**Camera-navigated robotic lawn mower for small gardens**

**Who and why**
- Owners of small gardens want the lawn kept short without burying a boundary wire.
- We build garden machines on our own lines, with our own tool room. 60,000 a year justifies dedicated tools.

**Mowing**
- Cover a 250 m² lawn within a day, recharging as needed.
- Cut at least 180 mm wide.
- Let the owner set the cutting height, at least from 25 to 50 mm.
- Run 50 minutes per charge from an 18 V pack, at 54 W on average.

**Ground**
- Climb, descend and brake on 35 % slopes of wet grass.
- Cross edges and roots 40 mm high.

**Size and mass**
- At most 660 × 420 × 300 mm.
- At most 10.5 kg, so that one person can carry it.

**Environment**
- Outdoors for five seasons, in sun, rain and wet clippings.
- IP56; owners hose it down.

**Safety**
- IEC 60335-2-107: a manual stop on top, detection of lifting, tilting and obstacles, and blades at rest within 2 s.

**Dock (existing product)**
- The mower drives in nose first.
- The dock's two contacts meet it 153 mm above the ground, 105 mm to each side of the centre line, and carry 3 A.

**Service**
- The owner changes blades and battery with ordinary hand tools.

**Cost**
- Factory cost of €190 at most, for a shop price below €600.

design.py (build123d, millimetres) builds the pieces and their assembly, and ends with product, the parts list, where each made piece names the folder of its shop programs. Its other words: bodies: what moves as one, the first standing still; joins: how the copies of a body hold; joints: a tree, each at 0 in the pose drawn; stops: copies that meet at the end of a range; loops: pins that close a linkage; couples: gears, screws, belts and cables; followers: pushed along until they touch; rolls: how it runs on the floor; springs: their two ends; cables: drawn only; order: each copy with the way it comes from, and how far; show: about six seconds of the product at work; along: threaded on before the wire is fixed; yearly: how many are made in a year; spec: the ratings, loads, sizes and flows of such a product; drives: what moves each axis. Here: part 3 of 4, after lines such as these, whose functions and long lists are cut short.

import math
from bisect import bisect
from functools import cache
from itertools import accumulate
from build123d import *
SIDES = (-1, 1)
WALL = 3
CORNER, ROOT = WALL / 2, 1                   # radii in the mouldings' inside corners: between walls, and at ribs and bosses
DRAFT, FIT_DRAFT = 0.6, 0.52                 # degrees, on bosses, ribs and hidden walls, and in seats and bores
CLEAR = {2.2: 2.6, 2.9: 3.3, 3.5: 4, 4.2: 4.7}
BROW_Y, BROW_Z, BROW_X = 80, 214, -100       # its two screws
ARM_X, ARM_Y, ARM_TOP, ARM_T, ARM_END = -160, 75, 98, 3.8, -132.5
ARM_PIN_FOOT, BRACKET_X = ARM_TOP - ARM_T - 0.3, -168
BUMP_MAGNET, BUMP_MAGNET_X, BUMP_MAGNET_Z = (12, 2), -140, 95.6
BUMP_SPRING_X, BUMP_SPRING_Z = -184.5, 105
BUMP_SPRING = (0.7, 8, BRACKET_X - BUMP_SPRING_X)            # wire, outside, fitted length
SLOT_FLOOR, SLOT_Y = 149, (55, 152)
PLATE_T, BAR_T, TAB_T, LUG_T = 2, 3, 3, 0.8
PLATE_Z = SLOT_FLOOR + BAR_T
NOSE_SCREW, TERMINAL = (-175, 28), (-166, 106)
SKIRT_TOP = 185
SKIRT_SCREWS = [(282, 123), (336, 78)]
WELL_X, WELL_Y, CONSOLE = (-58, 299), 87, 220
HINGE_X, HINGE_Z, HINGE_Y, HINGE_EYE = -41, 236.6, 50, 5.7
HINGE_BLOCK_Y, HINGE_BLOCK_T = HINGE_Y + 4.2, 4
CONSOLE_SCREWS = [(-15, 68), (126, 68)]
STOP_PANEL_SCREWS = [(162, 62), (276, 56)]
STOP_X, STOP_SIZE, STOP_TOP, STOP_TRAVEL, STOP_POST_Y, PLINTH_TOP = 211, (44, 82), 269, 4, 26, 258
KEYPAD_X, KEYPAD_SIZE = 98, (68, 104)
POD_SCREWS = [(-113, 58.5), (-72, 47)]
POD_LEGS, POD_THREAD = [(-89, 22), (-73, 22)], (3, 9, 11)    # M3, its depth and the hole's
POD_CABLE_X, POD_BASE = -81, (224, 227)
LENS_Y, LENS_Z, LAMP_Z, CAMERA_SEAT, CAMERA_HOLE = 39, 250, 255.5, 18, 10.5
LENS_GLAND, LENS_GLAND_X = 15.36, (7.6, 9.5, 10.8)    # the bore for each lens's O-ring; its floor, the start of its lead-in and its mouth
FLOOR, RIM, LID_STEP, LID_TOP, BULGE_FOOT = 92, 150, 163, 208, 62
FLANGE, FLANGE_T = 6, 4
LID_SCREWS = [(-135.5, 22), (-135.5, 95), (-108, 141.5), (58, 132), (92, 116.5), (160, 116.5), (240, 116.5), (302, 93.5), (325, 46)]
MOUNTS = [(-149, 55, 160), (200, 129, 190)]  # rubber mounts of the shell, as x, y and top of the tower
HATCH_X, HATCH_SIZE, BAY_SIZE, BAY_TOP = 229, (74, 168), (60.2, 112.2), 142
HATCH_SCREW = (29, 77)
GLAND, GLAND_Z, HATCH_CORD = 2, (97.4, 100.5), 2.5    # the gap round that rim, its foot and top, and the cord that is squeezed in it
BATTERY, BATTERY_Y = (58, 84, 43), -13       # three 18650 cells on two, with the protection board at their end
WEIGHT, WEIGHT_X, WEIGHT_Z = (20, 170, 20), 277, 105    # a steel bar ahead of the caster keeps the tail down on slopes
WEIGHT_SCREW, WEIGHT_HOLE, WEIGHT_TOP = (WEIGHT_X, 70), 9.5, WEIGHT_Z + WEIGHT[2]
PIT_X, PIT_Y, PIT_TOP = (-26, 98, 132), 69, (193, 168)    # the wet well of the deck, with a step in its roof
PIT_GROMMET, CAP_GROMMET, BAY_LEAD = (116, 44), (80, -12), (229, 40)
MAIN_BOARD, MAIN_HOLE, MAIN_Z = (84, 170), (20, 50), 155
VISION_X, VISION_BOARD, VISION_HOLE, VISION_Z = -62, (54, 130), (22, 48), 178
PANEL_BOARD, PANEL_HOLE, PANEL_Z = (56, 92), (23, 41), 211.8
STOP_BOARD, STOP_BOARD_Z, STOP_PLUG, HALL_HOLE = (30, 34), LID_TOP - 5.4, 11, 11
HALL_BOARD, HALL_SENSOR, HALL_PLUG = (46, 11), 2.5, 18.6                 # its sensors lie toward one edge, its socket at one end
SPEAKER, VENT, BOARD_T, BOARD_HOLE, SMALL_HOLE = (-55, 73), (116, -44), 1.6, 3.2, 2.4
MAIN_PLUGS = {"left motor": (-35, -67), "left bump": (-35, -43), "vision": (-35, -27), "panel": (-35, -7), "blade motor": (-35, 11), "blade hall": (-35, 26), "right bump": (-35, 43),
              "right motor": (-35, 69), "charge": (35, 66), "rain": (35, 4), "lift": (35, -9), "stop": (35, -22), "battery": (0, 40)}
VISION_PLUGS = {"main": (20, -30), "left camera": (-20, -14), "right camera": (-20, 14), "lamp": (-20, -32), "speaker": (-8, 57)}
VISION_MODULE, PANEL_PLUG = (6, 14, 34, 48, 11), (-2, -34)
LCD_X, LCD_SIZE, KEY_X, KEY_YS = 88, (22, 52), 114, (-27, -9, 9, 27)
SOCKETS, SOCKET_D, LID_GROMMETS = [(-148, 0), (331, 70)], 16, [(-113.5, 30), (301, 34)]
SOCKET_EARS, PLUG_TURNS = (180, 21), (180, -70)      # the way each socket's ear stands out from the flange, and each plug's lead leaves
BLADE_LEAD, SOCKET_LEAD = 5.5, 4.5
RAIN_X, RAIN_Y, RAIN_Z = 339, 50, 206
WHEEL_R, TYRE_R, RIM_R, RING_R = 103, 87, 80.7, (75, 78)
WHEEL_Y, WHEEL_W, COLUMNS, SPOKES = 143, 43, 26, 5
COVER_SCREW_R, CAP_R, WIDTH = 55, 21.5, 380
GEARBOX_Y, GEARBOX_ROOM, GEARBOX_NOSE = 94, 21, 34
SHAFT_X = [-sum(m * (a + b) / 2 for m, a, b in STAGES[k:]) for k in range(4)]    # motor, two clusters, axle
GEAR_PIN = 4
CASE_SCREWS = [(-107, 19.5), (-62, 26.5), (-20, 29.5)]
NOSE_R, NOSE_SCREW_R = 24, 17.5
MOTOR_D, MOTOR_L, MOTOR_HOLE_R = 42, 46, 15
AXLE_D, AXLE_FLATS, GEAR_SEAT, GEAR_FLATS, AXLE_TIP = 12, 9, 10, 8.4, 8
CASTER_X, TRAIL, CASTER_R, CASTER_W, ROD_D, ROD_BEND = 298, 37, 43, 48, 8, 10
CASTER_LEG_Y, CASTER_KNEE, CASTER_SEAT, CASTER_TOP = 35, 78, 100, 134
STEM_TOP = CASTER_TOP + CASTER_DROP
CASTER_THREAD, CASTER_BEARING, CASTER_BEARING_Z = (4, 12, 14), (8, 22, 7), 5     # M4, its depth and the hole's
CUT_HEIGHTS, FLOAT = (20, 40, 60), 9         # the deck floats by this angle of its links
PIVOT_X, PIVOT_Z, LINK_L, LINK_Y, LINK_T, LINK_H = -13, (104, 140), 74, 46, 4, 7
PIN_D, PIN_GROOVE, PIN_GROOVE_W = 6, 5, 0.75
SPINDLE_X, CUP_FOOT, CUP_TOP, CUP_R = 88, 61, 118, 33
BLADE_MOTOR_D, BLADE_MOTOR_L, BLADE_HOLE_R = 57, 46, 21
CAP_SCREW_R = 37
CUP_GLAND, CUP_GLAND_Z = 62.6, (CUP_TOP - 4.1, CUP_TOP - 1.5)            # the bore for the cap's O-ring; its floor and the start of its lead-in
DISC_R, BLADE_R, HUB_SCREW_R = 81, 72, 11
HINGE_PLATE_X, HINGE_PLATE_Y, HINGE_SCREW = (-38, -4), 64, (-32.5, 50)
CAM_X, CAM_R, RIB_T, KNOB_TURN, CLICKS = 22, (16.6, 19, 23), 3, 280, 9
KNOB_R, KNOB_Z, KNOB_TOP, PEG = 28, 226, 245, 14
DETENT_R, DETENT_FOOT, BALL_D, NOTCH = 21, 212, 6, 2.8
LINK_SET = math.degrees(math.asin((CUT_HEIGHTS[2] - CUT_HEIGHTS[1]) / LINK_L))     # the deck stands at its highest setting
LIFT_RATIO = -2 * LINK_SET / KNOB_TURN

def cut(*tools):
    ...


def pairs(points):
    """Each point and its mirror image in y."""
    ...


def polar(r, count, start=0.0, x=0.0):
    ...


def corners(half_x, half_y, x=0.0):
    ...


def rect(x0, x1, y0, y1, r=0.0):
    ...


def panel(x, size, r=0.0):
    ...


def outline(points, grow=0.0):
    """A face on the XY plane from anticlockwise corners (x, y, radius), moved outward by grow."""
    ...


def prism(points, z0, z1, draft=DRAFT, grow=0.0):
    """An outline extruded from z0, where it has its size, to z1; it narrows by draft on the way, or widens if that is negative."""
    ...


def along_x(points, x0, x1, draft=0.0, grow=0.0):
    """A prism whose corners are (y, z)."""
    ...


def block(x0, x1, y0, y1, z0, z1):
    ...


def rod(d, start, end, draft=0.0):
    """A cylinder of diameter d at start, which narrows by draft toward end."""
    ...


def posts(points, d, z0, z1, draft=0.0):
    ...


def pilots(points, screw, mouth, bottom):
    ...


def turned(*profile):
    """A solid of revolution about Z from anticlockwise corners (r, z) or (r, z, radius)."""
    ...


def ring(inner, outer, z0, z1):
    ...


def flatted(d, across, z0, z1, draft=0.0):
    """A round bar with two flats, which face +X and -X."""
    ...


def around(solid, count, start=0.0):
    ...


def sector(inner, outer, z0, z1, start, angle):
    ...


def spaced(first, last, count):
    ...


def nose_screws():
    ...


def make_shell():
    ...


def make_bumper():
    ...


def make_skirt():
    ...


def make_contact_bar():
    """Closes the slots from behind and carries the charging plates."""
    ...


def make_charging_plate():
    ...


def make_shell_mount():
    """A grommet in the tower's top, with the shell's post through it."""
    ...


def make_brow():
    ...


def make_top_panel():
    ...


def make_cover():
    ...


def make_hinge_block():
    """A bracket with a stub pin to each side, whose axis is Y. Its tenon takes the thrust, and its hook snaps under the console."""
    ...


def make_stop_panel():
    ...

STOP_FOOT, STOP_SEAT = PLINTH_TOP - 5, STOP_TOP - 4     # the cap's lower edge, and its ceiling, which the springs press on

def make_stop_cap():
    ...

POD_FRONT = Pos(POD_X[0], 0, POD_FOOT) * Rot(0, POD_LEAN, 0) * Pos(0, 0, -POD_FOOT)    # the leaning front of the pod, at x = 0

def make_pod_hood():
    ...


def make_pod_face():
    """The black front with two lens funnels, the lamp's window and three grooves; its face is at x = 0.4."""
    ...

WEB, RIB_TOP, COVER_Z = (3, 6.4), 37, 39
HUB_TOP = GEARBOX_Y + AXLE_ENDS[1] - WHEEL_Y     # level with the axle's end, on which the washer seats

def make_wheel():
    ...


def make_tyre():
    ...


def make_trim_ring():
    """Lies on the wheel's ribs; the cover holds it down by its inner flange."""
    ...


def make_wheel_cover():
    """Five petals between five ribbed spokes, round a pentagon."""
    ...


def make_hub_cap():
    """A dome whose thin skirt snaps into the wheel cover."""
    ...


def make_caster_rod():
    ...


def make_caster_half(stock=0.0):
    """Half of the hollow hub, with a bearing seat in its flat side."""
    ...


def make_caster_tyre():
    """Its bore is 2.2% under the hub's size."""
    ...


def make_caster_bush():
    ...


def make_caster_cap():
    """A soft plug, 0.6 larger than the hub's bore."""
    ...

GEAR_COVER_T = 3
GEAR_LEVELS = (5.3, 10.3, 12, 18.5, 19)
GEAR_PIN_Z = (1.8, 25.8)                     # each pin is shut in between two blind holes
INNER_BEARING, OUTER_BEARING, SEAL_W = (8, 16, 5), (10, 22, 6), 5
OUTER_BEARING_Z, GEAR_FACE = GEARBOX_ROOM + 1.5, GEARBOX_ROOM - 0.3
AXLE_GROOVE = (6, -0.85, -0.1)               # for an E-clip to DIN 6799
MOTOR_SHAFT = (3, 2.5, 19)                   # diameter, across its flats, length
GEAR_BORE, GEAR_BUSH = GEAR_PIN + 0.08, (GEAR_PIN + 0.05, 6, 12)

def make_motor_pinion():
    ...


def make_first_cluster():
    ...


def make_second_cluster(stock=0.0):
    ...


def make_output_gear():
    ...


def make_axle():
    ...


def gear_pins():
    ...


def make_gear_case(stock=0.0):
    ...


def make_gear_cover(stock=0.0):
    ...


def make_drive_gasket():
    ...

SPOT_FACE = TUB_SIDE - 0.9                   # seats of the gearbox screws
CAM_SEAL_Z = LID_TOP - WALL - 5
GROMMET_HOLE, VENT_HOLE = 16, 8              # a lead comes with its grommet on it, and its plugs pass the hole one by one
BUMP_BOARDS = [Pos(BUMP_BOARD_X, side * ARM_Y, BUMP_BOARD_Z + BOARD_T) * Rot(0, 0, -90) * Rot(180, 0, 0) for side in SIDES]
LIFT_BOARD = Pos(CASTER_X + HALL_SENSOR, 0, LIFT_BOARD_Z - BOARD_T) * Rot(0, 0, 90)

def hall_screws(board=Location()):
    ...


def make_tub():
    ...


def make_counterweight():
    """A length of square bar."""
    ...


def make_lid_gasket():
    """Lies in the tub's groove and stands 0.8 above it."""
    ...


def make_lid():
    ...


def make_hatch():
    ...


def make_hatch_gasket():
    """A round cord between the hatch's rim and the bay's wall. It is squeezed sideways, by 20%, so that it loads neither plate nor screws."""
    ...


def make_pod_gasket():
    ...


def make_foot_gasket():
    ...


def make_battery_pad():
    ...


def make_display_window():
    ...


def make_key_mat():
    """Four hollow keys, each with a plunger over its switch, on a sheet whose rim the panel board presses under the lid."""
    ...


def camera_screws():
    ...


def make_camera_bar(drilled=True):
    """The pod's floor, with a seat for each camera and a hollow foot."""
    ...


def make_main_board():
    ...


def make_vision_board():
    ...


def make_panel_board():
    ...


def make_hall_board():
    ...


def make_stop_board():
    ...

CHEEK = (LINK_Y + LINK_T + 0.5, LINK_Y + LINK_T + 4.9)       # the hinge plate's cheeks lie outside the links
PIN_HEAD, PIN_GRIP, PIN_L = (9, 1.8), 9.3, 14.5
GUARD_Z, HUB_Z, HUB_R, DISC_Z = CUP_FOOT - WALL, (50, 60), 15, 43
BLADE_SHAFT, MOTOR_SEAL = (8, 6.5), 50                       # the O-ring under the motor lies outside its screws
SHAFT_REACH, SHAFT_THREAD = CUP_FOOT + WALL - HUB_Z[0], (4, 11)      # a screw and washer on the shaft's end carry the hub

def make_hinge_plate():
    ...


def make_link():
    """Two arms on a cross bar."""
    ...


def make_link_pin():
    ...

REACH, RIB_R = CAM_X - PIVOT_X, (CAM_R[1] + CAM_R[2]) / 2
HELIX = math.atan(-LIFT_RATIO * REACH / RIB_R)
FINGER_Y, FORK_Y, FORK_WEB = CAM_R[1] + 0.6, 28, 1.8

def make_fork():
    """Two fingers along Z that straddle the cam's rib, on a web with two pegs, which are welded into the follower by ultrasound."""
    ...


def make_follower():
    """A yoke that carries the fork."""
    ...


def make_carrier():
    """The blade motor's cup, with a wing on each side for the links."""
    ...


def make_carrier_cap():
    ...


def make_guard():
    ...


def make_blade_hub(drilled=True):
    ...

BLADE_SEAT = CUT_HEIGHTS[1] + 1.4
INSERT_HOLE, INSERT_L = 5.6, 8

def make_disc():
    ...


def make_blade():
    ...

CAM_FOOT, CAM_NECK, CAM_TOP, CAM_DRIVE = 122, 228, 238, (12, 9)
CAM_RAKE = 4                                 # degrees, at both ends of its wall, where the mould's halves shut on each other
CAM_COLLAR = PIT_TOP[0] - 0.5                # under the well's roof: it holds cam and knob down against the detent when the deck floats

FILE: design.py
def make_cam():
    """A helical rib on a wall round a hollow stem. The follower's fork lies at -Y, on the rib's high end.."""
    inner, wall, outer = CAM_R
    sections = []
    for turn in spaced(-15, KNOB_TURN + 15, 32):
        swing = math.radians(LINK_SET + LIFT_RATIO * turn)
        low = PIVOT_Z[1] + REACH * math.sin(swing) - RIB_T / 2
        top = low + RIB_T
        lean = (top - CAM_FOOT) * math.tan(math.radians(1))
        section = [(inner - lean, CAM_FOOT - 1), (wall - lean, CAM_FOOT - 1), (wall, low), (outer, low), (outer - 0.1, top), (inner, top)]
        rake = CAM_RAKE * 2 * (turn / KNOB_TURN - 0.5)
        sections.append(Rot(0, 0, math.degrees(REACH * (math.cos(swing) - 1) / RIB_R) - turn - 90) * Pos(0, 0, top) * Rot(-rake, 0, 0) * Wire.make_polygon([(r, 0, z - top) for r, z in section]))
    with BuildPart() as cam:
        add([turned((8.6, CAM_FOOT), (inner + 1.2, CAM_FOOT), (inner + 1, CAM_FOOT + 3), (11.1, CAM_FOOT + 3), (10.4, CAM_COLLAR), (8.19, CAM_COLLAR), (7.85, CAM_NECK), (0, CAM_NECK),
                    (0, CAM_NECK - 4), (5.3, CAM_NECK - 4), (5.65, CAM_COLLAR - 3), (7.9, CAM_COLLAR - 3)), Solid.make_loft(sections) & block(-30, 30, -30, 30, CAM_FOOT, CAM_NECK)])
        add(flatted(*CAM_DRIVE, CAM_NECK, CAM_TOP, DRAFT))
        cut(*pilots([(0, 0)], 4.2, CAM_TOP, CAM_NECK - 2))
    return cam.part


def make_knob():
    """A fluted cap with a pointer, a notch for each cutting height and a lug that ends its turn."""
    with BuildPart() as knob:
        add(turned((0, KNOB_Z), (KNOB_R, KNOB_Z), (KNOB_R - 0.6, KNOB_TOP, 2), (0, KNOB_TOP)))
        add(around(rod(3, (KNOB_R - 0.6, 0, KNOB_Z), (KNOB_R - 0.6, 0, KNOB_TOP - 3), 2), 24))
        add(sector(KNOB_R - 1, KNOB_R + 4.5, KNOB_Z, KNOB_Z + 3, 180 + PEG / 2 + 0.2, 360 - KNOB_TURN - PEG - 0.4))
        for inner, outer in ((10.2, DETENT_R - 1.6), (DETENT_R + 1.6, KNOB_R - 2.3)):
            cut(turned((inner, KNOB_Z), (outer, KNOB_Z), (outer - 0.5, KNOB_TOP - 2.5, ROOT), (inner + 0.3, KNOB_TOP - 2.5, ROOT)))
        notch = along_x([(-NOTCH - 1, KNOB_Z - 1), (NOTCH + 1, KNOB_Z - 1), (0, KNOB_Z + NOTCH)], DETENT_R - 3, DETENT_R + 3)
        cut(*(Rot(0, 0, -turn) * notch for turn in spaced(0, KNOB_TURN, CLICKS)))
        cut(rod(16.2, (0, 0, KNOB_Z), (0, 0, CAM_NECK + 0.3)), flatted(CAM_DRIVE[0] + 0.1, CAM_DRIVE[1] + 0.1, CAM_NECK, CAM_TOP, DRAFT))
        # A slot in its seat takes the vestige of the cam's gate
        cut(prism(panel(0, (3.6, CAM_DRIVE[0] - 0.6), 1.7), CAM_TOP, CAM_TOP + 0.7, 3))
        cut(rod(CLEAR[4.2], (0, 0, CAM_TOP), (0, 0, KNOB_TOP)), rod(15, (0, 0, CAM_TOP + 3), (0, 0, KNOB_TOP), -1), prism(rect(11, KNOB_R - 4, -0.9, 0.9), KNOB_TOP, KNOB_TOP - 0.6, 10))
    return knob.part


BALL_Z = KNOB_Z + NOTCH - BALL_D / math.sqrt(2) - 0.01
DETENT_SPRING = (0.7, 5.5, BALL_Z - 2.1 - DETENT_FOOT)       # wire, outside, fitted length
STOP_SPRING = (0.7, 8.4, STOP_SEAT - CONSOLE - WALL)


def coil(wire, outer, length):
    with BuildPart() as spring:
        add(ring(outer - 2 * wire, outer, 0, length))
    return spring.part


def make_detent_spring():
    return coil(*DETENT_SPRING)


def make_stop_spring():
    return coil(*STOP_SPRING)


def make_bumper_spring():
    return coil(*BUMP_SPRING)


# ---- Bought parts


def pan_screw(d, length, head, high, tip):
    """A pan head with a cross recess; the shank points to -Z."""
    with BuildPart() as screw:
        add(turned((0, -length), (d / 2 - tip / 2, -length), (d / 2, tip - length), (d / 2, 0), (head / 2, 0), (head / 2, 0.5 * high), (0.33 * head, high), (0, high)))
        cut(*around(block(-0.27 * head, 0.27 * head, -0.06 * head, 0.06 * head, 0.4 * high, high), 2), Rot(0, 0, 90) * block(-0.27 * head, 0.27 * head, -0.06 * head, 0.06 * head, 0.4 * high, high))
    return screw.part


@cache
def tapping(d, length):
    return pan_screw(d, length, 1.9 * d, 0.83 * d, 0.8 * d)


@cache
def machine_screw(d, length):
    return pan_screw(d, length, *{2.5: (5, 2.1), 3: (5.6, 2.4), 4: (8, 3.1)}[d], 0.12 * d)


@cache
def socket_screw(d, length, head, high, key, shoulder=(0, 0)):
    """A button head with a hexagon socket, on a shoulder (diameter, length) if it has one."""
    neck, drop = max(shoulder[0], d), shoulder[1]
    with BuildPart() as screw:
        add(turned((0, -length), (0.4 * d, -length), (d / 2, 0.1 * d - length), *([(d / 2, -drop), (neck / 2, -drop)] if drop else []), (neck / 2, 0), (head / 2, 0), (head / 2, 0.15 * high), (0.4 * head, 0.65 * high), (0.22 * head, high), (0, high)))
        cut(prism(polar(key / math.sqrt(3), 6), 0.35 * high, high, 0))
    return screw.part


def washer(inner, outer, thickness):
    with BuildPart() as disc:
        add(ring(inner, outer, 0, thickness))
    return disc.part


def collar():
    """Its set screw lies along -X."""
    with BuildPart() as steel:
        add(ring(ROD_D, 16, 0, 8))
        cut(rod(4, (0, 0, 4), (-8, 0, 4)))
    return steel.part


def set_screw(length):
    with BuildPart() as screw:
        add(turned((0, -length), (1.55, -length), (2, 0.5 - length), (2, 0), (0, 0)))
        cut(prism(polar(2 / math.sqrt(3), 6), -1.6, 0, 0))
    return screw.part


def vent():
    """A grommet that a membrane closes."""
    with BuildPart() as plug:
        add([grommet(3, VENT_HOLE), rod(4, (0, 0, WALL + 1), (0, 0, WALL + 1.5))])
    return plug.part


def ring_terminal():
    """Its crimped barrel points to +Y."""
    with BuildPart() as lug:
        add([ring(3.2, 6.6, 0, LUG_T), block(-1.6, 1.6, 2.4, 9, 0, LUG_T), rod(3.6, (0, 7, 1.8), (0, 14, 1.8))])
    return lug.part


def lock_nut():
    with BuildPart() as nut:
        add([prism(polar(5.5 / math.sqrt(3), 6), 0, 2.4, 0), turned((0, 2.4), (2.6, 2.4), (2.6, 3.4), (2.2, 4), (0, 4))])
        cut(rod(3, (0, 0, 0), (0, 0, 4)))
    return nut.part


def insert():
    """Drawn at the root of its knurl, round which the plastic melts."""
    with BuildPart() as brass:
        add(ring(4, INSERT_HOLE + 0.04, -INSERT_L, 0))
    return brass.part


def panel_socket():
    """Its flange stands on z = 0, and its mouth looks down."""
    with BuildPart() as socket:
        add(turned((6, -9), (SOCKET_D / 2, -9), (SOCKET_D / 2, 0), (10, 0), (10, 3), (7, 3), (7, 10, 2), (0, 10), (0, -1), (6, -1)))
    return socket.part


def socket_nut():
    with BuildPart() as nut:
        add(prism(polar(19 / math.sqrt(3), 6, 30), 0, 3, 0))
        cut(rod(SOCKET_D, (0, 0, 0), (0, 0, 3)))
    return nut.part


def angled_plug():
    """Its coupling ring bears at z = 0, and its lead leaves toward +X."""
    with BuildPart() as plug:
        add([turned((0, -20), (6.5, -20, 3), (6.5, -7), (7.5, -7), (7.5, 0), (6, 0), (6, 7), (0, 7)), rod(10, (0, 0, -13), (18, 0, -13), 4)])
    return plug.part


def stem_cap():
    """Stretched over the caster's tower, which it closes; its mouth is at z = 0."""
    with BuildPart() as cap:
        add(turned((8.3, 0), (10, 0), (10, 26, 2), (0, 26), (0, 24.5), (8.3, 24.5)))
    return cap.part


def pin(d, length):
    with BuildPart() as dowel:
        add(turned((0, 0), (0.45 * d, 0), (d / 2, 0.05 * d), (d / 2, length - 0.05 * d), (0.45 * d, length), (0, length)))
    return dowel.part


def bearing_rings(bore, outside, width):
    race = bore + 0.32 * (outside - bore)
    return washer(bore, race, width), washer(race + 0.5, outside, width)


def e_clip(groove, outside):
    """It opens toward +X."""
    with BuildPart() as clip:
        add(ring(groove, outside, 0, 0.7))
        cut(prism([(0, -0.42 * groove), (outside, -0.48 * groove), (outside, 0.48 * groove), (0, 0.42 * groove)], 0, 0.7, 0))
    return clip.part


def o_ring(bore, cord):
    with BuildPart() as seal:
        Torus((bore + cord) / 2, cord / 2)
    return seal.part


def grommet(bore, hole=GROMMET_HOLE):
    """Squeezed into its hole in a wall that stands on z = 0; the bore is drawn as its cable stretches it."""
    waist, lip, flange = hole / 2 + 0.25, hole / 2 + 1, hole / 2 + 2
    with BuildPart() as rubber:
        add(turned((bore / 2, -1.5), (lip, -1.5), (lip, 0), (waist, 0), (waist, WALL), (flange, WALL), (flange, WALL + 1.5), (bore / 2, WALL + 1.5)))
    return rubber.part


def cable_tie(d):
    """Drawn tight round a cable along Z."""
    with BuildPart() as tie:
        add([ring(d, d + 2, 0, 2.5), block(d / 2 + 0.4, d / 2 + 4.4, -2.2, 2.2, 0, 2.5)])
    return tie.part


def slab(size, high, r=1.0):
    with BuildPart() as unit:
        extrude(outline(panel(0, size, r)), high)
    return unit.part


def battery():
    with BuildPart() as pack:
        add(slab(BATTERY[:2], BATTERY[2], 8))
        fillet(pack.edges().group_by(Axis.Z)[-1], 2)
    return pack.part


def motor_case(d, length, pilot, shaft, holes, thread):
    """The mounting face is at z = 0 and the shaft points to +Z."""
    with BuildPart() as case:
        add(turned((0, -length), (d / 2, -length, 2), (d / 2, 0, 0.5), (pilot / 2, 0), (pilot / 2, 2), (shaft / 2 + 0.05, 2), (shaft / 2 + 0.05, 6 - length), (0, 6 - length)))
        cut(*posts(holes, thread, 0, -8))
    return case.part


def motor_shaft(d, across, reach, flats, length, thread=None):
    with BuildPart() as shaft:
        add([rod(d, (0, 0, 6.2 - length), (0, 0, reach - flats)), flatted(d, across, reach - flats, reach)])
        if thread:
            cut(rod(thread[0], (0, 0, reach), (0, 0, reach - thread[1])))
    return shaft.part


def tapped(holes, d, pitch):
    return [{"male": False, "d": d, "pitch": pitch, "from": [x, y, 0], "to": [x, y, -8]} for x, y in holes]


def camera():
    """A board camera with an M12 lens, which looks toward -X; its back is at x = 0. The lens's lock ring backs the O-ring."""
    with BuildPart() as module:
        add([along_x(rect(-14, 14, -9, 9, 1.5), 0, -2), along_x(rect(-7, 7, -7, 7, 1), -2, -7), rod(15, (-7, 0, 0), (-8.5, 0, 0)), rod(13, (-7, 0, 0), (-15, 0, 0))])
        cut(rod(9.5, (-15, 0, 0), (-14, 0, 0), 50), *(rod(2.8, (0, y, 0), (-2, y, 0)) for y in (-CAMERA_HOLE, CAMERA_HOLE)))
        add(Pos(-10.5, 0, 0) * Solid.make_sphere(4.5))
    return module.part


def lamp():
    with BuildPart() as led:
        add(turned((0, 0), (1.9, 0), (1.9, 1), (1.5, 1), (1.5, 5.15, 1.45), (0, 5.15)))
        add([block(x - 0.25, x + 0.25, -0.25, 0.25, -4, 0) for x in (-1.27, 1.27)])
    return led.part


def vision_module():
    *_, long, wide, high = VISION_MODULE
    with BuildPart() as module:
        add(block(-long / 2, long / 2, -wide / 2, wide / 2, 0, 5))
        add([block(-long / 2, long / 2, y - 0.75, y + 0.75, 5, high) for y in spaced(0.75 - wide / 2, wide / 2 - 0.75, 10)])
    return module.part


def rain_sensor():
    with BuildPart() as sensor:
        add([prism(rect(-5, 5, -RAIN_Y - 5, RAIN_Y + 5, 3), 0, -3, 0), *posts([(-2, -8), (-2, 8)], 4, 0, 9)])
        cut(*posts([(0, -RAIN_Y), (0, RAIN_Y)], CLEAR[2.9], 0, -3))
    return sensor.part


def ball():
    with BuildPart() as steel:
        Sphere(BALL_D / 2)
    return steel.part


# ---- Places
OVER = Rot(180, 0, 0)                        # turns a screw to point up
DRIVES = [Location(Plane((0, side * GEARBOX_Y, WHEEL_R), x_dir=(1, 0, 0), z_dir=(0, side, 0))) for side in SIDES]
WHEELS = [Location(Plane((0, side * WHEEL_Y, WHEEL_R), x_dir=(0, 0, 1), z_dir=(0, side, 0))) for side in SIDES]
CASTER = [Pos(CASTER_X + TRAIL, 0, CASTER_R) * Rot(-90 * side, 0, 0) for side in SIDES]
DECK_SHIFT = Vector(LINK_L * (math.cos(math.radians(LINK_SET)) - 1), 0, CUT_HEIGHTS[2] - CUT_HEIGHTS[1])
DECK = Pos(DECK_SHIFT)
SPINDLE = DECK * Pos(SPINDLE_X, 0, 0)
FRONT_PIVOTS = [(PIVOT_X, 0, z) for z in PIVOT_Z]
REAR_PIVOTS = [tuple(Vector(PIVOT_X + LINK_L, 0, z) + DECK_SHIFT) for z in PIVOT_Z]
# Each pin's head faces outward; its X axis is the way its clip goes on
PINS = [Location(Plane((x, side * seat, z), x_dir=(0, 0, 1 if (x, y, z) == pivots[0] else -1), z_dir=(0, side, 0)))
        for pivots, seat in ((FRONT_PIVOTS, CHEEK[1] + 0.2), (REAR_PIVOTS, LINK_Y + LINK_T + 0.3)) for x, y, z in pivots for side in SIDES]
BLADES = [SPINDLE * Rot(0, 0, 180 + 120 * k) * Pos(BLADE_R, 0, 0) for k in range(3)]
WHEEL_MOTOR_HOLES, BLADE_MOTOR_HOLES = polar(MOTOR_HOLE_R, 4, 45), polar(BLADE_HOLE_R, 6)
UPPER_LINK = Pos(FRONT_PIVOTS[1]) * Rot(0, -LINK_SET, 0)
COLLARS = [Pos(CASTER_X, 0, CASTER_SEAT - 10), CASTER[1] * Pos(0, 0, CASTER_BEARING_Z + CASTER_BEARING[2]) * Rot(0, 0, 180)]
ROD_ENDS = [Pos(CASTER_X, 0, STEM_TOP), CASTER[0] * Pos(0, 0, CASTER_BEARING_Z + CASTER_BEARING[2] + 0.1)]
SENSOR_BOARDS = [Pos(STOP_X, 0, STOP_BOARD_Z - BOARD_T), LIFT_BOARD, *BUMP_BOARDS]
STOP_LEGS = pairs([(STOP_X, STOP_POST_Y)])
ANTENNA = (-2, -84)
PLUGS = [Pos(*socket, RIM + WALL - 9) * Rot(0, 0, turn) for socket, turn in zip(SOCKETS, PLUG_TURNS)]
PLUG_Z = PLUGS[0].position.Z - 13            # where their leads leave


def downward(points, z, frame=Location()):
    return [frame * Pos(p[0], p[1], z) for p in points]


def upward(points, z, frame=Location()):
    return [place * OVER for place in downward(points, z, frame)]


if __name__ == "__main__":
    def copies(piece, places):
        return [place * piece for place in places]

    def on_drives(piece, *places):
        return [drive * place * piece for drive in DRIVES for place in places or [Location()]]

    tub_wall = SPOT_FACE - GEARBOX_Y
    assembly = Compound(children=[
        Location() * make_tub(),  # Tub-1
        Location() * make_lid(),  # Lid-1
        Location() * make_lid_gasket(),  # Lid gasket-1
        *copies(tapping(3.5, 16), upward(pairs(LID_SCREWS), RIM - FLANGE_T)),  # Lid screw
        Pos(CAM_X, 0, CAM_SEAL_Z) * o_ring(21, 3),  # Cam seal-1
        Pos(*VENT, PIT_TOP[1]) * vent(),  # Vent-1
        Location() * make_hatch(),  # Hatch-1
        Pos(HATCH_X, 0, sum(GLAND_Z) / 2) * make_hatch_gasket(),  # Hatch gasket-1
        *copies(tapping(3.5, 9.5), upward(corners(*HATCH_SCREW, HATCH_X), FLOOR + 2.2)),  # Hatch screw
        Pos(HATCH_X, BATTERY_Y, BAY_TOP - BATTERY[2]) * battery(),  # Battery-1
        Pos(HATCH_X, 0, FLOOR + WALL) * make_battery_pad(),  # Battery pad-1
        Pos(0, 0, WEIGHT_Z) * make_counterweight(),  # Counterweight-1
        *copies(washer(5.3, 15, 1.2), downward(pairs([WEIGHT_SCREW]), WEIGHT_TOP)),  # Weight washer
        *copies(tapping(4.2, 16), downward(pairs([WEIGHT_SCREW]), WEIGHT_TOP + 1.2)),  # Weight screw
        # Wheel drives
        *on_drives(make_gear_case()),  # Gear case
        *on_drives(make_gear_cover()),  # Gear cover
        *on_drives(tapping(2.9, 13), *upward(pairs(CASE_SCREWS), 0)),  # Case screw
        *on_drives(motor_case(MOTOR_D, MOTOR_L, 13, MOTOR_SHAFT[0], WHEEL_MOTOR_HOLES, 3), Pos(SHAFT_X[0], 0)),  # Wheel motor
        *on_drives(motor_shaft(*MOTOR_SHAFT, 8, MOTOR_L), Pos(SHAFT_X[0], 0)),  # Wheel rotor
        *on_drives(machine_screw(3, 8), *downward(WHEEL_MOTOR_HOLES, GEAR_COVER_T, Pos(SHAFT_X[0], 0))),  # Wheel motor screw
        *on_drives(make_motor_pinion(), Pos(SHAFT_X[0], 0)),  # Motor pinion
        *on_drives(make_first_cluster(), Pos(SHAFT_X[1], 0)),  # First cluster
        *on_drives(make_second_cluster(), Pos(SHAFT_X[2], 0)),  # Second cluster
        *on_drives(washer(*GEAR_BUSH), Pos(SHAFT_X[2], 0, GEAR_LEVELS[0] + 0.8)),  # Gear bush
        *on_drives(pin(GEAR_PIN, GEAR_PIN_Z[1] - GEAR_PIN_Z[0]), *downward(gear_pins(), GEAR_PIN_Z[0])),  # Gear pin
        *on_drives(make_output_gear()),  # Output gear
        *on_drives(make_axle()),  # Axle
        *on_drives(e_clip(AXLE_GROOVE[0], 12), Pos(0, 0, AXLE_GROOVE[1] + 0.03)),  # Axle clip
        *on_drives(bearing_rings(*INNER_BEARING)[0]),  # Tip bearing inner
        *on_drives(bearing_rings(*INNER_BEARING)[1]),  # Tip bearing outer
        *on_drives(bearing_rings(*OUTER_BEARING)[0], Pos(0, 0, OUTER_BEARING_Z)),  # Axle bearing inner
        *on_drives(bearing_rings(*OUTER_BEARING)[1], Pos(0, 0, OUTER_BEARING_Z)),  # Axle bearing outer
        *on_drives(washer(AXLE_D - 0.3, OUTER_BEARING[1] + 0.3, SEAL_W), Pos(0, 0, GEARBOX_NOSE - SEAL_W)),  # Lip seal
        *on_drives(make_drive_gasket(), Pos(0, 0, GEARBOX_NOSE)),  # Drive gasket
        *on_drives(tapping(3.5, 16), *downward(polar(NOSE_SCREW_R, 4, 45), tub_wall)),  # Drive screw
        *copies(make_wheel(), WHEELS),  # Wheel
        *copies(make_tyre(), WHEELS),  # Tyre
        *copies(make_trim_ring(), WHEELS),  # Trim ring
        *copies(make_wheel_cover(), WHEELS),  # Wheel cover
        *copies(tapping(2.9, 13), [place for wheel in WHEELS for place in upward(polar(COVER_SCREW_R, SPOKES, 180 / SPOKES), RIB_TOP - 10, wheel)]),  # Cover screw
        *copies(washer(6.4, 18, 1.6), [wheel * Pos(0, 0, HUB_TOP) for wheel in WHEELS]),  # Wheel washer
        *copies(socket_screw(6, 12, 10.5, 3.3, 4), [wheel * Pos(0, 0, HUB_TOP + 1.6) for wheel in WHEELS]),  # Wheel screw
        *copies(make_hub_cap(), WHEELS),  # Hub cap
        # Caster
        Pos(CASTER_X, 0) * make_caster_rod(),  # Caster rod-1
        *copies(make_caster_bush(), [Pos(CASTER_X, 0, CASTER_SEAT), Pos(CASTER_X, 0, CASTER_TOP - 2) * OVER]),  # Caster bush
        Pos(CASTER_X, 0, STEM_TOP - 17.2) * stem_cap(),  # Caster seal-1
        *copies(collar(), COLLARS),  # Collar
        *copies(set_screw(4), [place * Pos(-8, 0, 4) * Rot(0, -90, 0) for place in COLLARS]),  # Set screw
        *copies(washer(4.3, 12, 1), ROD_ENDS),  # Caster washer
        ROD_ENDS[0] * Pos(0, 0, 1) * washer(4.2, 12, 3),  # Ring magnet-1
        ROD_ENDS[0] * Pos(0, 0, 4) * socket_screw(4, 12, 7.6, 2.2, 2.5),  # Magnet screw-1
        ROD_ENDS[1] * Pos(0, 0, 1) * machine_screw(4, 10),  # Caster screw-1
        *copies(make_caster_half(), CASTER),  # Caster half
        CASTER[0] * make_caster_tyre(),  # Caster tyre-1
        CASTER[0] * make_caster_cap(),  # Caster cap-1
        *copies(bearing_rings(*CASTER_BEARING)[0], [side * Pos(0, 0, CASTER_BEARING_Z) for side in CASTER]),  # Caster bearing inner
        *copies(bearing_rings(*CASTER_BEARING)[1], [side * Pos(0, 0, CASTER_BEARING_Z) for side in CASTER]),  # Caster bearing outer
        # Deck
        Location() * make_hinge_plate(),  # Hinge plate-1
        *copies(tapping(3.5, 13), upward(pairs([HINGE_SCREW]), FLOOR)),  # Hinge screw
        *copies(make_link(), [Pos(pivot) * Rot(0, -LINK_SET, 0) for pivot in FRONT_PIVOTS]),  # Link
        UPPER_LINK * make_follower(),  # Follower-1
        UPPER_LINK * Pos(REACH, -FORK_Y, 0) * Rot(0, -math.degrees(HELIX), 0) * Rot(-90, 0, 0) * make_fork(),  # Fork-1
        *copies(make_link_pin(), PINS),  # Link pin
        *copies(e_clip(PIN_GROOVE, 11), [place * Pos(0, 0, -PIN_GRIP - 0.72) for place in PINS]),  # Link clip
        DECK * make_carrier(),  # Carrier-1
        DECK * make_carrier_cap(),  # Carrier cap-1
        SPINDLE * Pos(0, 0, sum(CUP_GLAND_Z) / 2) * o_ring(2 * CUP_R - 7, 2),  # Cap seal-1
        *copies(tapping(2.9, 13), downward(polar(CAP_SCREW_R, 4, 45), CUP_TOP + WALL, SPINDLE)),  # Cap screw
        *copies(grommet(BLADE_LEAD), [DECK * Pos(*CAP_GROMMET, CUP_TOP), Pos(*PIT_GROMMET, PIT_TOP[1])]),  # Deck grommet
        *copies(cable_tie(BLADE_LEAD), [DECK * Pos(*CAP_GROMMET, CUP_TOP - 4), Pos(*PIT_GROMMET, PIT_TOP[1] + WALL + 1.5)]),  # Deck tie
        SPINDLE * Pos(0, 0, CUP_FOOT + WALL) * OVER * motor_case(BLADE_MOTOR_D, BLADE_MOTOR_L, 20, BLADE_SHAFT[0], BLADE_MOTOR_HOLES, 4),  # Blade motor-1
        SPINDLE * Pos(0, 0, CUP_FOOT + WALL) * OVER * motor_shaft(*BLADE_SHAFT, SHAFT_REACH, HUB_Z[1] - HUB_Z[0] + 0.1, BLADE_MOTOR_L, SHAFT_THREAD),  # Blade rotor-1
        SPINDLE * Pos(0, 0, CUP_FOOT + WALL - 0.6) * o_ring(MOTOR_SEAL, 1.5),  # Motor seal-1
        *copies(socket_screw(4, 8, 7.6, 2.2, 2.5), upward(BLADE_MOTOR_HOLES[1::2], CUP_FOOT, SPINDLE)),  # Blade motor screw
        DECK * make_guard(),  # Guard-1
        *copies(socket_screw(4, 12, 7.6, 2.2, 2.5), upward(BLADE_MOTOR_HOLES[::2], GUARD_Z, SPINDLE)),  # Guard screw
        SPINDLE * make_blade_hub(),  # Blade hub-1
        SPINDLE * Pos(BLADE_SHAFT[1] / 2 + 10, 0, sum(HUB_Z) / 2) * Rot(0, 90, 0) * set_screw(10),  # Hub screw-1
        SPINDLE * Pos(0, 0, HUB_Z[0] - 0.8) * washer(4.3, 9, 0.8),  # Spindle washer-1
        SPINDLE * Pos(0, 0, HUB_Z[0] - 0.8) * OVER * socket_screw(4, 10, 7.6, 2.2, 2.5),  # Spindle screw-1
        SPINDLE * make_disc(),  # Disc-1
        *copies(machine_screw(4, 10), upward(polar(HUB_SCREW_R, 3, 180), HUB_Z[0] - WALL, SPINDLE)),  # Disc screw
        *copies(insert(), [blade * Pos(0, 0, BLADE_SEAT) * OVER for blade in BLADES]),  # Insert
        *copies(make_blade(), [blade * Pos(0, 0, CUT_HEIGHTS[1]) for blade in BLADES]),  # Blade
        *copies(socket_screw(4, 7.5, 12, 2.4, 3, (6.8, 1.5)), [blade * Pos(0, 0, BLADE_SEAT - 1.5) * OVER for blade in BLADES]),  # Blade screw
        Pos(CAM_X, 0) * make_cam(),  # Cam-1
        Pos(CAM_X, 0) * make_knob(),  # Knob-1
        Pos(CAM_X, 0, CAM_TOP + 3) * tapping(4.2, 13),  # Knob screw-1
        Pos(CAM_X + DETENT_R, 0, BALL_Z) * ball(),  # Detent ball-1
        Pos(CAM_X + DETENT_R, 0, DETENT_FOOT) * make_detent_spring(),  # Detent spring-1
        # Boards and sensors
        Pos(HATCH_X, 0, MAIN_Z) * make_main_board(),  # Main board-1
        Pos(VISION_X, 0, VISION_Z) * make_vision_board(),  # Vision board-1
        *copies(tapping(2.9, 9.5), downward(corners(*MAIN_HOLE, HATCH_X), MAIN_Z + BOARD_T) + upward(corners(*VISION_HOLE, VISION_X), VISION_Z)),  # Board screw
        Pos(VISION_X + VISION_MODULE[0], VISION_MODULE[1], VISION_Z + BOARD_T) * vision_module(),  # Vision module-1
        Pos(KEYPAD_X, 0, PANEL_Z) * make_panel_board(),  # Panel board-1
        Pos(LCD_X, 0, PANEL_Z + BOARD_T) * slab((LCD_SIZE[0] + 2, LCD_SIZE[1] + 2), 6),  # Display-1
        Pos(LCD_X, 0, CONSOLE + WALL) * make_display_window(),  # Display window-1
        Location() * make_key_mat(),  # Key mat-1
        SENSOR_BOARDS[0] * make_stop_board(),  # Stop board-1
        *copies(make_hall_board(), SENSOR_BOARDS[1:]),  # Hall board
        *copies(tapping(2.2, 6.5), upward(corners(*PANEL_HOLE, KEYPAD_X), PANEL_Z) + [place for board in SENSOR_BOARDS for place in upward(hall_screws(), 0, board)]),  # Small screw
        Pos(*SPEAKER, LID_TOP - WALL - 5) * pin(26, 5),  # Speaker-1
        Pos(*ANTENNA, LID_TOP - WALL - 0.5) * slab((40, 9), 0.5),  # Antenna-1
        *copies(grommet(SOCKET_LEAD), downward(LID_GROMMETS, LID_STEP - WALL)),  # Lid grommet
        *copies(cable_tie(SOCKET_LEAD), downward(LID_GROMMETS, LID_STEP - WALL - 4)),  # Lid tie
        *copies(panel_socket(), downward(SOCKETS, RIM + WALL)),  # Socket
        *copies(socket_nut(), downward(SOCKETS, RIM - 3)),  # Socket nut
        *copies(angled_plug(), PLUGS),  # Plug
        Pos(RAIN_X + 2, 0, RAIN_Z) * rain_sensor(),  # Rain sensor-1
        *copies(tapping(2.9, 9.5), upward(pairs([(RAIN_X + 2, RAIN_Y)]), RAIN_Z - 3)),  # Sensor screw
        Pos(STOP_X, 0, LID_TOP + STOP_TRAVEL) * pin(6, 3),  # Magnet-1
        # Camera pod
        Location() * make_camera_bar(),  # Camera bar-1
        *copies(camera(), [POD_FRONT * Pos(CAMERA_SEAT, y, LENS_Z) for y in (-LENS_Y, LENS_Y)]),  # Camera
        *copies(machine_screw(2.5, 6), [POD_FRONT * Pos(CAMERA_SEAT - 2, y, z) * Rot(0, -90, 0) for y, z in camera_screws()]),  # Camera screw
        *copies(o_ring(12.5, 1.5), [POD_FRONT * Pos(sum(LENS_GLAND_X[:2]) / 2, y, LENS_Z) * Rot(0, 90, 0) for y in (-LENS_Y, LENS_Y)]),  # Lens seal
        Location() * make_pod_hood(),  # Pod hood-1
        POD_FRONT * make_pod_face(),  # Pod face-1
        POD_FRONT * Pos(5.5, 0, LAMP_Z) * Rot(0, -90, 0) * lamp(),  # Lamp-1
        Pos(0, 0, POD_BASE[1]) * make_pod_gasket(),  # Pod gasket-1
        Pos(0, 0, LID_TOP) * make_foot_gasket(),  # Foot gasket-1
        *copies(washer(2.6, 6, 1), downward(pairs(POD_SCREWS), POD_BASE[0] - 1)),  # Sealing washer
        *copies(tapping(2.9, 13), upward(pairs(POD_SCREWS), POD_BASE[0] - 0.8)),  # Hood screw
        *copies(machine_screw(3, 10), upward(pairs(POD_LEGS), LID_TOP - WALL)),  # Pod screw
        # Shell and top
        Location() * make_shell(),  # Shell-1
        Location() * make_bumper(),  # Bumper-1

        *copies(make_bumper_spring(), [Pos(BUMP_SPRING_X, side * ARM_Y, BUMP_SPRING_Z) * Rot(0, 90, 0) for side in SIDES]),  # Bumper spring
        *copies(pin(*BUMP_MAGNET), downward(pairs([(BUMP_MAGNET_X, ARM_Y)]), BUMP_MAGNET_Z)),  # Bumper magnet
        *copies(washer(5.3, 15, 1.2), downward(pairs([(ARM_X, ARM_Y)]), ARM_PIN_FOOT - 1.2)),  # Bumper washer
        *copies(tapping(4.2, 16), upward(pairs([(ARM_X, ARM_Y)]), ARM_PIN_FOOT - 1.2)),  # Bumper screw
        Location() * make_skirt(),  # Skirt-1
        Location() * make_contact_bar(),  # Contact bar-1
        *copies(make_charging_plate(), [Pos(0, 0, PLATE_Z + PLATE_T) * OVER, Pos(0, 0, PLATE_Z)]),  # Charging plate
        *copies(ring_terminal(), [Pos(x, y, PLATE_Z + PLATE_T) * Rot(0, 0, 180 * (y > 0)) for x, y in pairs([TERMINAL])]),  # Ring terminal
        *copies(machine_screw(3, 8), upward(pairs([TERMINAL]), PLATE_Z)),  # Terminal screw
        *copies(lock_nut(), downward(pairs([TERMINAL]), PLATE_Z + PLATE_T + LUG_T)),  # Terminal nut
        *copies(tapping(3.5, 13), upward(nose_screws(), SLOT_FLOOR)),  # Nose screw
        *copies(tapping(4.2, 16), upward(pairs(SKIRT_SCREWS), SKIRT_TOP - 1 - TAB_T)),  # Skirt screw
        *copies(make_shell_mount(), [Pos(mount) for mount in pairs(MOUNTS)]),  # Shell mount
        *copies(washer(5.3, 15, 1.2), [Pos(x, y, top - 8.7) for x, y, top in pairs(MOUNTS)]),  # Mount washer
        *copies(tapping(4.2, 16), [Pos(x, y, top - 8.7) * OVER for x, y, top in pairs(MOUNTS)]),  # Mount screw
        Location() * make_top_panel(),  # Top panel-1
        Location() * make_brow(),  # Brow-1
        *copies(tapping(3.5, 13), [Pos(BROW_X + 2.85, y, BROW_Z) * Rot(0, 90, 0) for y in (-BROW_Y, BROW_Y)]),  # Brow screw
        *copies(tapping(3.5, 13), downward(pairs(CONSOLE_SCREWS), CONSOLE + WALL)),  # Console screw
        Location() * make_stop_panel(),  # Stop panel-1
        *copies(tapping(3.5, 13), upward(pairs(STOP_PANEL_SCREWS), CONSOLE)),  # Panel screw
        Location() * make_stop_cap(),  # Stop cap-1
        *copies(make_stop_spring(), downward(STOP_LEGS, CONSOLE + WALL)),  # Stop spring
        *copies(washer(4.3, 9, 0.8), downward(STOP_LEGS, CONSOLE - 0.8)),  # Stop washer
        *copies(tapping(2.9, 9.5), upward(STOP_LEGS, CONSOLE - 0.8)),  # Stop screw
        Location() * make_cover(),  # Cover-1
        *copies(make_hinge_block(), downward(pairs([(HINGE_X, HINGE_BLOCK_Y)]), HINGE_Z)),  # Hinge block
    ])


def named(piece, *numbers):
    return [f"{piece}-{n}" for n in numbers]


def first(piece, count, start=1):
    return named(piece, *range(start, start + count))


def put(names, way=None, travel=120):
    return {"put": names.split(", ") if isinstance(names, str) else names, **({"from": way, "travel": travel} if way else {})}


def tie(names):
    return {**put(names), "in_place": "tied"}


def hinge(name, on, at, axis, **more):
    return {"name": name, "type": "hinge", "on": on, "moves": name, "at": list(at), "axis": axis, **more}


def cable(d, *through, finish="black rubber"):
    """Each point is x, y, z and a direction, after its body if that isn't the frame."""
    return {"d": d, "finish": finish, "through": [[p[0], list(p[1:4]), p[4]] if isinstance(p[0], str) else ["frame", list(p[:3]), p[3]] for p in through]}


def plug(name, way):
    x, y = MAIN_PLUGS[name]
    return HATCH_X + x, y, MAIN_Z + BOARD_T, way


def hall_plug(board):
    return tuple((board * Pos(HALL_PLUG, 0)).position)


def vision_plug(name, way):
    x, y = VISION_PLUGS[name]
    return VISION_X + x, y, VISION_Z + BOARD_T, way


UP, DOWN, FORE, AFT, LEFT, RIGHT = [0, 0, 1], [0, 0, -1], [-1, 0, 0], [1, 0, 0], [0, -1, 0], [0, 1, 0]
HANDS = [("left", 1, -1), ("right", 2, 1)]
GREY, DARK, BLACK, RED = "#606163 plastic", "#2b2c2d plastic", "#1c1c1d plastic", "#e2323c plastic"
MADE = {
    "Shell": ("ABS", GREY), "Bumper": ("PP", DARK), "Bumper spring": ("stainless steel 304", "stainless steel"), "Skirt": ("PP", DARK), "Contact bar": ("PP", BLACK), "Charging plate": ("stainless steel 304", "stainless steel"),
    "Shell mount": ("rubber EPDM", "black rubber"), "Brow": ("ASA", GREY), "Top panel": ("ASA", GREY), "Cover": ("PC", "#0b0b0c plastic"), "Hinge block": ("PA6-GF30", BLACK),
    "Stop panel": ("ASA", GREY), "Stop cap": ("ASA", RED), "Stop spring": ("stainless steel 304", "stainless steel"), "Pod hood": ("ASA", GREY), "Pod face": ("PC", "#0b0b0c plastic"),
    "Camera bar": ("aluminium A380", "aluminium"), "Pod gasket": ("foam", "black rubber"), "Foot gasket": ("foam", "black rubber"),
    "Wheel": ("PP-GF30", DARK), "Tyre": ("TPE", DARK), "Trim ring": ("ASA", RED), "Wheel cover": ("ASA", DARK), "Hub cap": ("PP", DARK),
    "Caster rod": ("structural steel S355", "chrome"), "Caster half": ("PP", GREY), "Caster tyre": ("TPE", GREY), "Caster bush": ("acetal (POM)", BLACK), "Caster cap": ("TPE", GREY),
    "Gear case": ("PA6-GF30", BLACK), "Gear cover": ("PA6-GF30", BLACK), "Motor pinion": ("brass C360", "brass"), "First cluster": ("acetal (POM)", "white plastic"),
    "Second cluster": ("sintered steel", "steel"), "Output gear": ("sintered steel", "steel"), "Axle": ("stainless steel 303", "stainless steel"), "Drive gasket": ("rubber EPDM", "black rubber"),
    "Tub": ("PP-GF30", DARK), "Lid": ("PA6-GF30", DARK), "Lid gasket": ("silicone", "orange plastic"), "Display window": ("PC", "clear"), "Key mat": ("silicone", GREY), "Hatch": ("PP-GF30", DARK),
    "Hatch gasket": ("silicone", "orange plastic"), "Battery pad": ("foam", "black rubber"), "Counterweight": ("mild steel S235", "zinc steel"),
    "Main board": ("FR4", "green plastic"), "Vision board": ("FR4", "green plastic"), "Panel board": ("FR4", "green plastic"), "Hall board": ("FR4", "green plastic"), "Stop board": ("FR4", "green plastic"),
    "Hinge plate": ("PA6-GF30", DARK), "Link": ("PA6-GF30", BLACK), "Follower": ("PA6-GF30", BLACK), "Fork": ("PA6-GF30", BLACK), "Link pin": ("stainless steel 304", "stainless steel"), "Carrier": ("PP-GF30", DARK), "Carrier cap": ("PP-GF30", DARK),
    "Guard": ("PP", DARK), "Blade hub": ("sintered stainless steel", "stainless steel"), "Disc": ("PA6-GF30", "#47484a plastic"), "Blade": ("stainless steel 420", "stainless steel"),
    "Cam": ("acetal (POM)", "white plastic"), "Knob": ("ASA", DARK), "Detent spring": ("stainless steel 304", "stainless steel")}
STANDARD = {
    "TAPPING 2.2x6.5": "Small screw", "TAPPING 2.9x9.5": "Board screw, Sensor screw, Stop screw", "TAPPING 2.9x13": "Case screw, Cover screw, Cap screw, Hood screw",
    "TAPPING 3.5x9.5": "Hatch screw", "TAPPING 3.5x13": "Hinge screw, Brow screw, Console screw, Panel screw, Nose screw", "TAPPING 3.5x16": "Lid screw, Drive screw",
    "TAPPING 4.2x13": "Knob screw", "TAPPING 4.2x16": "Skirt screw, Mount screw, Bumper screw, Weight screw", "ISO7045 M2.5x6": "Camera screw",
    "ISO7045 M3x8": "Terminal screw", "ISO10511 M3": "Terminal nut", "ISO7045 M3x10 with thread lock": "Pod screw", "ISO7380 M4x10 with thread lock": "Spindle screw",
    "ISO7045 M3x8 with thread lock": "Wheel motor screw", "ISO7045 M4x10 with thread lock": "Caster screw, Disc screw", "ISO7380 M4x8 with thread lock": "Blade motor screw",
    "ISO7380 M4x12 with thread lock": "Guard screw, Magnet screw", "ISO7380 M6x12 with thread lock": "Wheel screw", "ISO7089 M4": "Stop washer, Spindle washer", "ISO2338 4x24 h8": "Gear pin",
    "ISO4026 M4x4 with thread lock": "Set screw", "ISO4026 M4x10 with thread lock": "Hub screw",
    "DIN6799 5": "Link clip", "DIN6799 6": "Axle clip", "BALL 6": "Detent ball", "MAGNET 6x3": "Magnet", "MAGNET 12x2": "Bumper magnet", "LED 3": "Lamp",
    "BEARING 6900": "Axle bearing inner, Axle bearing outer",
    "ORING 21x3": "Cam seal", "ORING 59x2": "Cap seal", "ORING 50x1.5": "Motor seal", "ORING 12.5x1.5": "Lens seal"}
STAINLESS = ("TAPPING", "ISO7", "ISO10511", "ISO4026", "DIN6799", "BALL")    # against rain and wet grass
WHEEL_MOTOR, BLADE_MOTOR = "brushless motor 42 mm 18 V 20 W 3500 rpm with Hall sensors", "sealed brushless motor 57 mm 18 V 50 W 2800 rpm with Hall sensors and shaft seal"
UNITS = {
    "Wheel motor": (WHEEL_MOTOR, "steel", "zinc steel", 290, tapped(WHEEL_MOTOR_HOLES, 3, 0.5)), "Wheel rotor": (WHEEL_MOTOR, "steel", "steel", 3, []),
    "Blade motor": (BLADE_MOTOR, "steel", "blackened steel", 530, tapped(BLADE_MOTOR_HOLES, 4, 0.7)),
    "Blade rotor": (BLADE_MOTOR, "steel", "steel", 22, [{"male": False, "d": SHAFT_THREAD[0], "pitch": 0.7, "from": [0, 0, SHAFT_REACH], "to": [0, 0, SHAFT_REACH - SHAFT_THREAD[1]]}]),
    "Battery": ("lithium-ion battery pack 18 V 3 Ah, five 18650 power cells with 15 A protection board and thermistor", "ABS", "#1f4f8f plastic", 400, []),
    "Camera": ("HDR camera module 1080p 3.3 V with sealed 120 x 70 degree lens", "glass", "#3a3d44 plastic", 12, []),
    "Vision module": ("vision processor module 5 V 4 W with Wi-Fi and aluminium heat sink", "aluminium", "aluminium", 45, []),
    "Display": ("LCD module 128 x 48, 3.3 V, I2C", "glass", "#8fa08a plastic", 12, []), "Speaker": ("waterproof speaker 26 mm 8 ohm 1 W", "ABS", BLACK, 7, []),
    "Antenna": ("adhesive Wi-Fi antenna with coaxial lead", "PET", BLACK, 1, []), "Rain sensor": ("rain sensor with two stainless pins", "ABS", BLACK, 8, []),
    "Gear bush": ("oil-filled sintered bronze bush 4 x 6 x 12, bore D9", "sintered bronze", "brass", 1.3, []), "Sealing washer": ("rubber sealing washer 2.6 x 6 x 1", "rubber EPDM", "black rubber", 0.1, []),
    "Ring magnet": ("nickel-plated NdFeB ring magnet 12 x 4.2 x 3", "steel", "chrome", 2.3, []), "Ring terminal": ("tinned crimp ring terminal M3, 0.5 to 1 mm2", "copper", "zinc steel", 0.5, []),
    "Socket": ("sealed panel socket M12, 2 poles, 4 A, IP67, with moulded lead", "PA6", BLACK, 14,
               [{"male": True, "d": SOCKET_D, "pitch": 1.5, "from": [0, 0, 0], "to": [0, 0, -9]}, {"male": False, "d": 12, "pitch": 1, "from": [0, 0, -9], "to": [0, 0, -1]}]),
    "Socket nut": ("flat lock nut M16 x 1.5", "brass", "chrome", 2.8, [{"male": False, "d": SOCKET_D, "pitch": 1.5, "from": [0, 0, 0], "to": [0, 0, 3]}]),
    "Plug": ("sealed angled plug M12, 2 poles, 4 A, IP67, with coupling ring", "PA6", BLACK, 12, [{"male": True, "d": 12, "pitch": 1, "from": [0, 0, 0], "to": [0, 0, 7]}]),
    "Insert": ("knurled brass heat-set insert M4 x 8, 6.3 over the knurl, for a hole of 5.6", "brass", "brass", 1, [{"male": False, "d": 4, "pitch": 0.7, "from": [0, 0, 0], "to": [0, 0, -INSERT_L]}]),
    "Caster seal": ("round rubber end cap for a tube of 17 to 18, 26 long", "rubber EPDM", "black rubber", 3, []),
    "Vent": ("vent grommet with membrane for a hole of 8", "rubber EPDM", "black rubber", 0.5, []), "Lip seal": ("rotary shaft seal 12 x 22 x 5", "rubber NBR", "black rubber", 3, []),
    **{f"{place} bearing {part}": (f"sealed ball bearing {size}-2RS", "steel", "steel", grams, [])
       for place, size, rings in (("Tip", 688, (1.3, 2.6)), ("Caster", 608, (3.5, 9))) for part, grams in zip(("inner", "outer"), rings)},
    **{name: ("cable tie 2.5 x 100, as strain relief behind a grommet", "PA6", BLACK, 0.1, []) for name in ("Deck tie", "Lid tie")},
    "Deck grommet": ("rubber grommet 5 x 16 x 3", "rubber EPDM", "black rubber", 1.5, []), "Lid grommet": ("rubber grommet 4 x 16 x 3", "rubber EPDM", "black rubber", 1.5, []),
    "Collar": ("shaft collar DIN 705 A8", "stainless steel", "stainless steel", 9, [{"male": False, "d": 4, "pitch": 0.7, "from": [-8, 0, 4], "to": [-3.5, 0, 4]}]), "Caster washer": ("washer DIN 9021 M4", "stainless steel", "stainless steel", 0.8, []),
    **{name: ("washer DIN 9021 M5", "stainless steel", "stainless steel", 1.5, []) for name in ("Mount washer", "Bumper washer", "Weight washer")},
    "Wheel washer": ("washer DIN 9021 M6", "stainless steel", "stainless steel", 2.8, []),
    "Blade screw": ("shoulder screw M4 x 6, shoulder 6.8 x 1.5, with thread lock", "stainless steel", "stainless steel", 2.5, [{"male": True, "d": 4, "pitch": 0.7, "from": [0, 0, -1.5], "to": [0, 0, -7.5]}])}
LIFT = LIFT_RATIO * KNOB_TURN
TRAIN = [("motor", "Motor pinion"), ("first gear", "First cluster"), ("second gear", "Second cluster"), ("wheel", "Output gear")]


def drive_order(hand, n, side):
    inward, outward = [0, -side, 0], [0, side, 0]
    return [
        {"group": f"{hand} motor", "steps": [
            put(f"Gear cover-{n}"), put(f"Tip bearing inner-{n}, Tip bearing outer-{n}", inward, 20), put(f"Wheel motor-{n}, Wheel rotor-{n}", inward, 30),
            put(first("Wheel motor screw", 4, 4 * n - 3), outward, 30), put(f"Motor pinion-{n}", outward, 20)]},
        {"group": f"{hand} cluster", "steps": [put(f"Second cluster-{n}"), put(f"Gear bush-{n}", inward, 20)]},
        {"group": f"{hand} gearbox", "steps": [
            put(f"Gear case-{n}"), put(f"Axle bearing inner-{n}, Axle bearing outer-{n}", outward, 20), put(f"Lip seal-{n}", outward, 20), put(first("Gear pin", 2, 2 * n - 1), inward, 40),
            put(f"Output gear-{n}", inward, 40), put(f"First cluster-{n}", inward, 40), put(f"@{hand} cluster", inward, 40), put(f"@{hand} motor", inward, 40),
            put(first("Case screw", 6, 6 * n - 5), inward, 70), put(f"Drive gasket-{n}", outward, 10)]},
        put(f"@{hand} gearbox", UP, 160), put(first("Drive screw", 4, 4 * n - 3), outward, 40), put(f"Axle-{n}", outward, 80), put(f"Axle clip-{n}", FORE, 12)]


def wheel_order(hand, n, side):
    outward = [0, side, 0]
    return [
        {"group": f"{hand} wheel", "steps": [put(f"Wheel-{n}"), put(f"Tyre-{n}", outward, 60), put(f"Trim ring-{n}", outward, 20), put(f"Wheel cover-{n}", outward, 30), put(first("Cover screw", SPOKES, SPOKES * (n - 1) + 1), [0, -side, 0], 60)]},
        put(f"@{hand} wheel", outward, 70), put(f"Wheel washer-{n}", outward, 40), put(f"Wheel screw-{n}", outward, 50), put(f"Hub cap-{n}", outward, 20)]


def pin_order(n, clips):
    return [put(f"Link pin-{n}", LEFT, 40), put(f"Link pin-{n + 1}", RIGHT, 40), put(named("Link clip", n, n + 1), clips, 60)]


product = {
    "name": "Camera-navigated robotic lawn mower",
    "yearly": 60000,
    "pieces": {
        **{name: {"folder": name.lower().replace(" ", "_"), "material": material, "finish": finish} for name, (material, finish) in MADE.items()},
        **{name: {"bought": size, **({"finish": "stainless steel"} if size.startswith(STAINLESS) else {})} for size, names in STANDARD.items() for name in names.split(", ")},
        **{name: {"bought": what, "material": material, "finish": finish, "grams": grams, "threads": threads} for name, (what, material, finish, grams, threads) in UNITS.items()}},
    "bodies": {
        "frame": ["Tub-1"], "bumper": ["Bumper-1", *first("Bumper magnet", 2)],
        **{f"{hand} wheel": [*(f"{piece}-{n}" for piece in ("Axle", "Output gear", "Axle clip", "Tip bearing inner", "Axle bearing inner", "Wheel", "Tyre", "Trim ring", "Wheel cover", "Wheel washer", "Wheel screw", "Hub cap")),
                             *first("Cover screw", SPOKES, SPOKES * (n - 1) + 1)] for hand, n, _ in HANDS},
        **{f"{hand} motor": [f"Wheel rotor-{n}", f"Motor pinion-{n}"] for hand, n, _ in HANDS},
        **{f"{hand} first gear": [f"First cluster-{n}"] for hand, n, _ in HANDS}, **{f"{hand} second gear": [f"Second cluster-{n}", f"Gear bush-{n}"] for hand, n, _ in HANDS},
        "caster swivel": ["Caster rod-1", "Caster screw-1", "Ring magnet-1", "Magnet screw-1", *(name for piece in ("Caster washer", "Collar", "Set screw", "Caster bearing inner") for name in first(piece, 2))],
        "caster wheel": ["Caster tyre-1", "Caster cap-1", *first("Caster half", 2), *first("Caster bearing outer", 2)],
        "deck lift": ["Follower-1", "Fork-1"], "deck float": ["Link-2"], "lower link": ["Link-1"],
        "deck": ["Carrier-1", "Carrier cap-1", "Cap seal-1", "Deck grommet-1", "Deck tie-1", "Blade motor-1", "Motor seal-1", "Guard-1", *first("Cap screw", 4), *first("Blade motor screw", 3), *first("Guard screw", 3),
                 *first("Link pin", 4, 5), *first("Link clip", 4, 5)],
        "spindle": ["Blade rotor-1", "Blade hub-1", "Hub screw-1", "Spindle washer-1", "Spindle screw-1", "Disc-1", *first("Disc screw", 3), *first("Insert", 3), *first("Blade screw", 3)],
        **{f"blade {n}": [f"Blade-{n}"] for n in (1, 2, 3)},
        "height knob": ["Knob-1", "Cam-1", "Knob screw-1"], "detent": ["Detent ball-1"],
        "stop": ["Stop cap-1", "Magnet-1", *first("Stop washer", 2), *first("Stop screw", 2)], "cover": ["Cover-1"]},
    "joins": [
        *([f"{a}-{n}", f"{b}-{n}", how] for n in (1, 2) for a, b, how in (
            ("Motor pinion", "Wheel rotor", "glue"), ("Gear bush", "Second cluster", "press"), ("Tip bearing outer", "Gear cover", "press"), ("Axle bearing outer", "Gear case", "press"), ("Lip seal", "Gear case", "press"),
            ("Axle clip", "Axle", "snap"), ("Tyre", "Wheel", "overmould"), ("Hub cap", "Wheel cover", "snap"), ("Caster bearing outer", "Caster half", "press"))),
        *([f"Gear pin-{n}", f"Gear case-{(n + 1) // 2}", "press"] for n in range(1, 5)),
        *([f"Link clip-{n}", f"Link pin-{n}", "snap"] for n in range(1, 9)),
        ["Fork-1", "Follower-1", "weld"], *([name, "Tub-1", "press"] for name in (*first("Caster bush", 2), "Caster seal-1")), *([name, "Bumper-1", "press"] for name in first("Bumper magnet", 2)),
        ["Caster half-1", "Caster half-2", "weld"], ["Caster cap-1", "Caster half-1", "press"],
        *(["Caster tyre-1", name, "press"] for name in first("Caster half", 2)),     # stretched over the hub and trapped in its waist
        *([name, "Disc-1", "press"] for name in first("Insert", 3)),     # knurled, and sunk in hot
        *([name, "Top panel-1", "snap"] for name in first("Hinge block", 2)),
        ["Magnet-1", "Stop cap-1", "glue"], ["Pod face-1", "Pod hood-1", "glue"], ["Lamp-1", "Pod face-1", "glue"],
        ["Speaker-1", "Lid-1", "glue"], ["Antenna-1", "Lid-1", "glue"], ["Display window-1", "Lid-1", "glue"],
        ["Vision module-1", "Vision board-1", "solder"], ["Display-1", "Panel board-1", "solder"]],
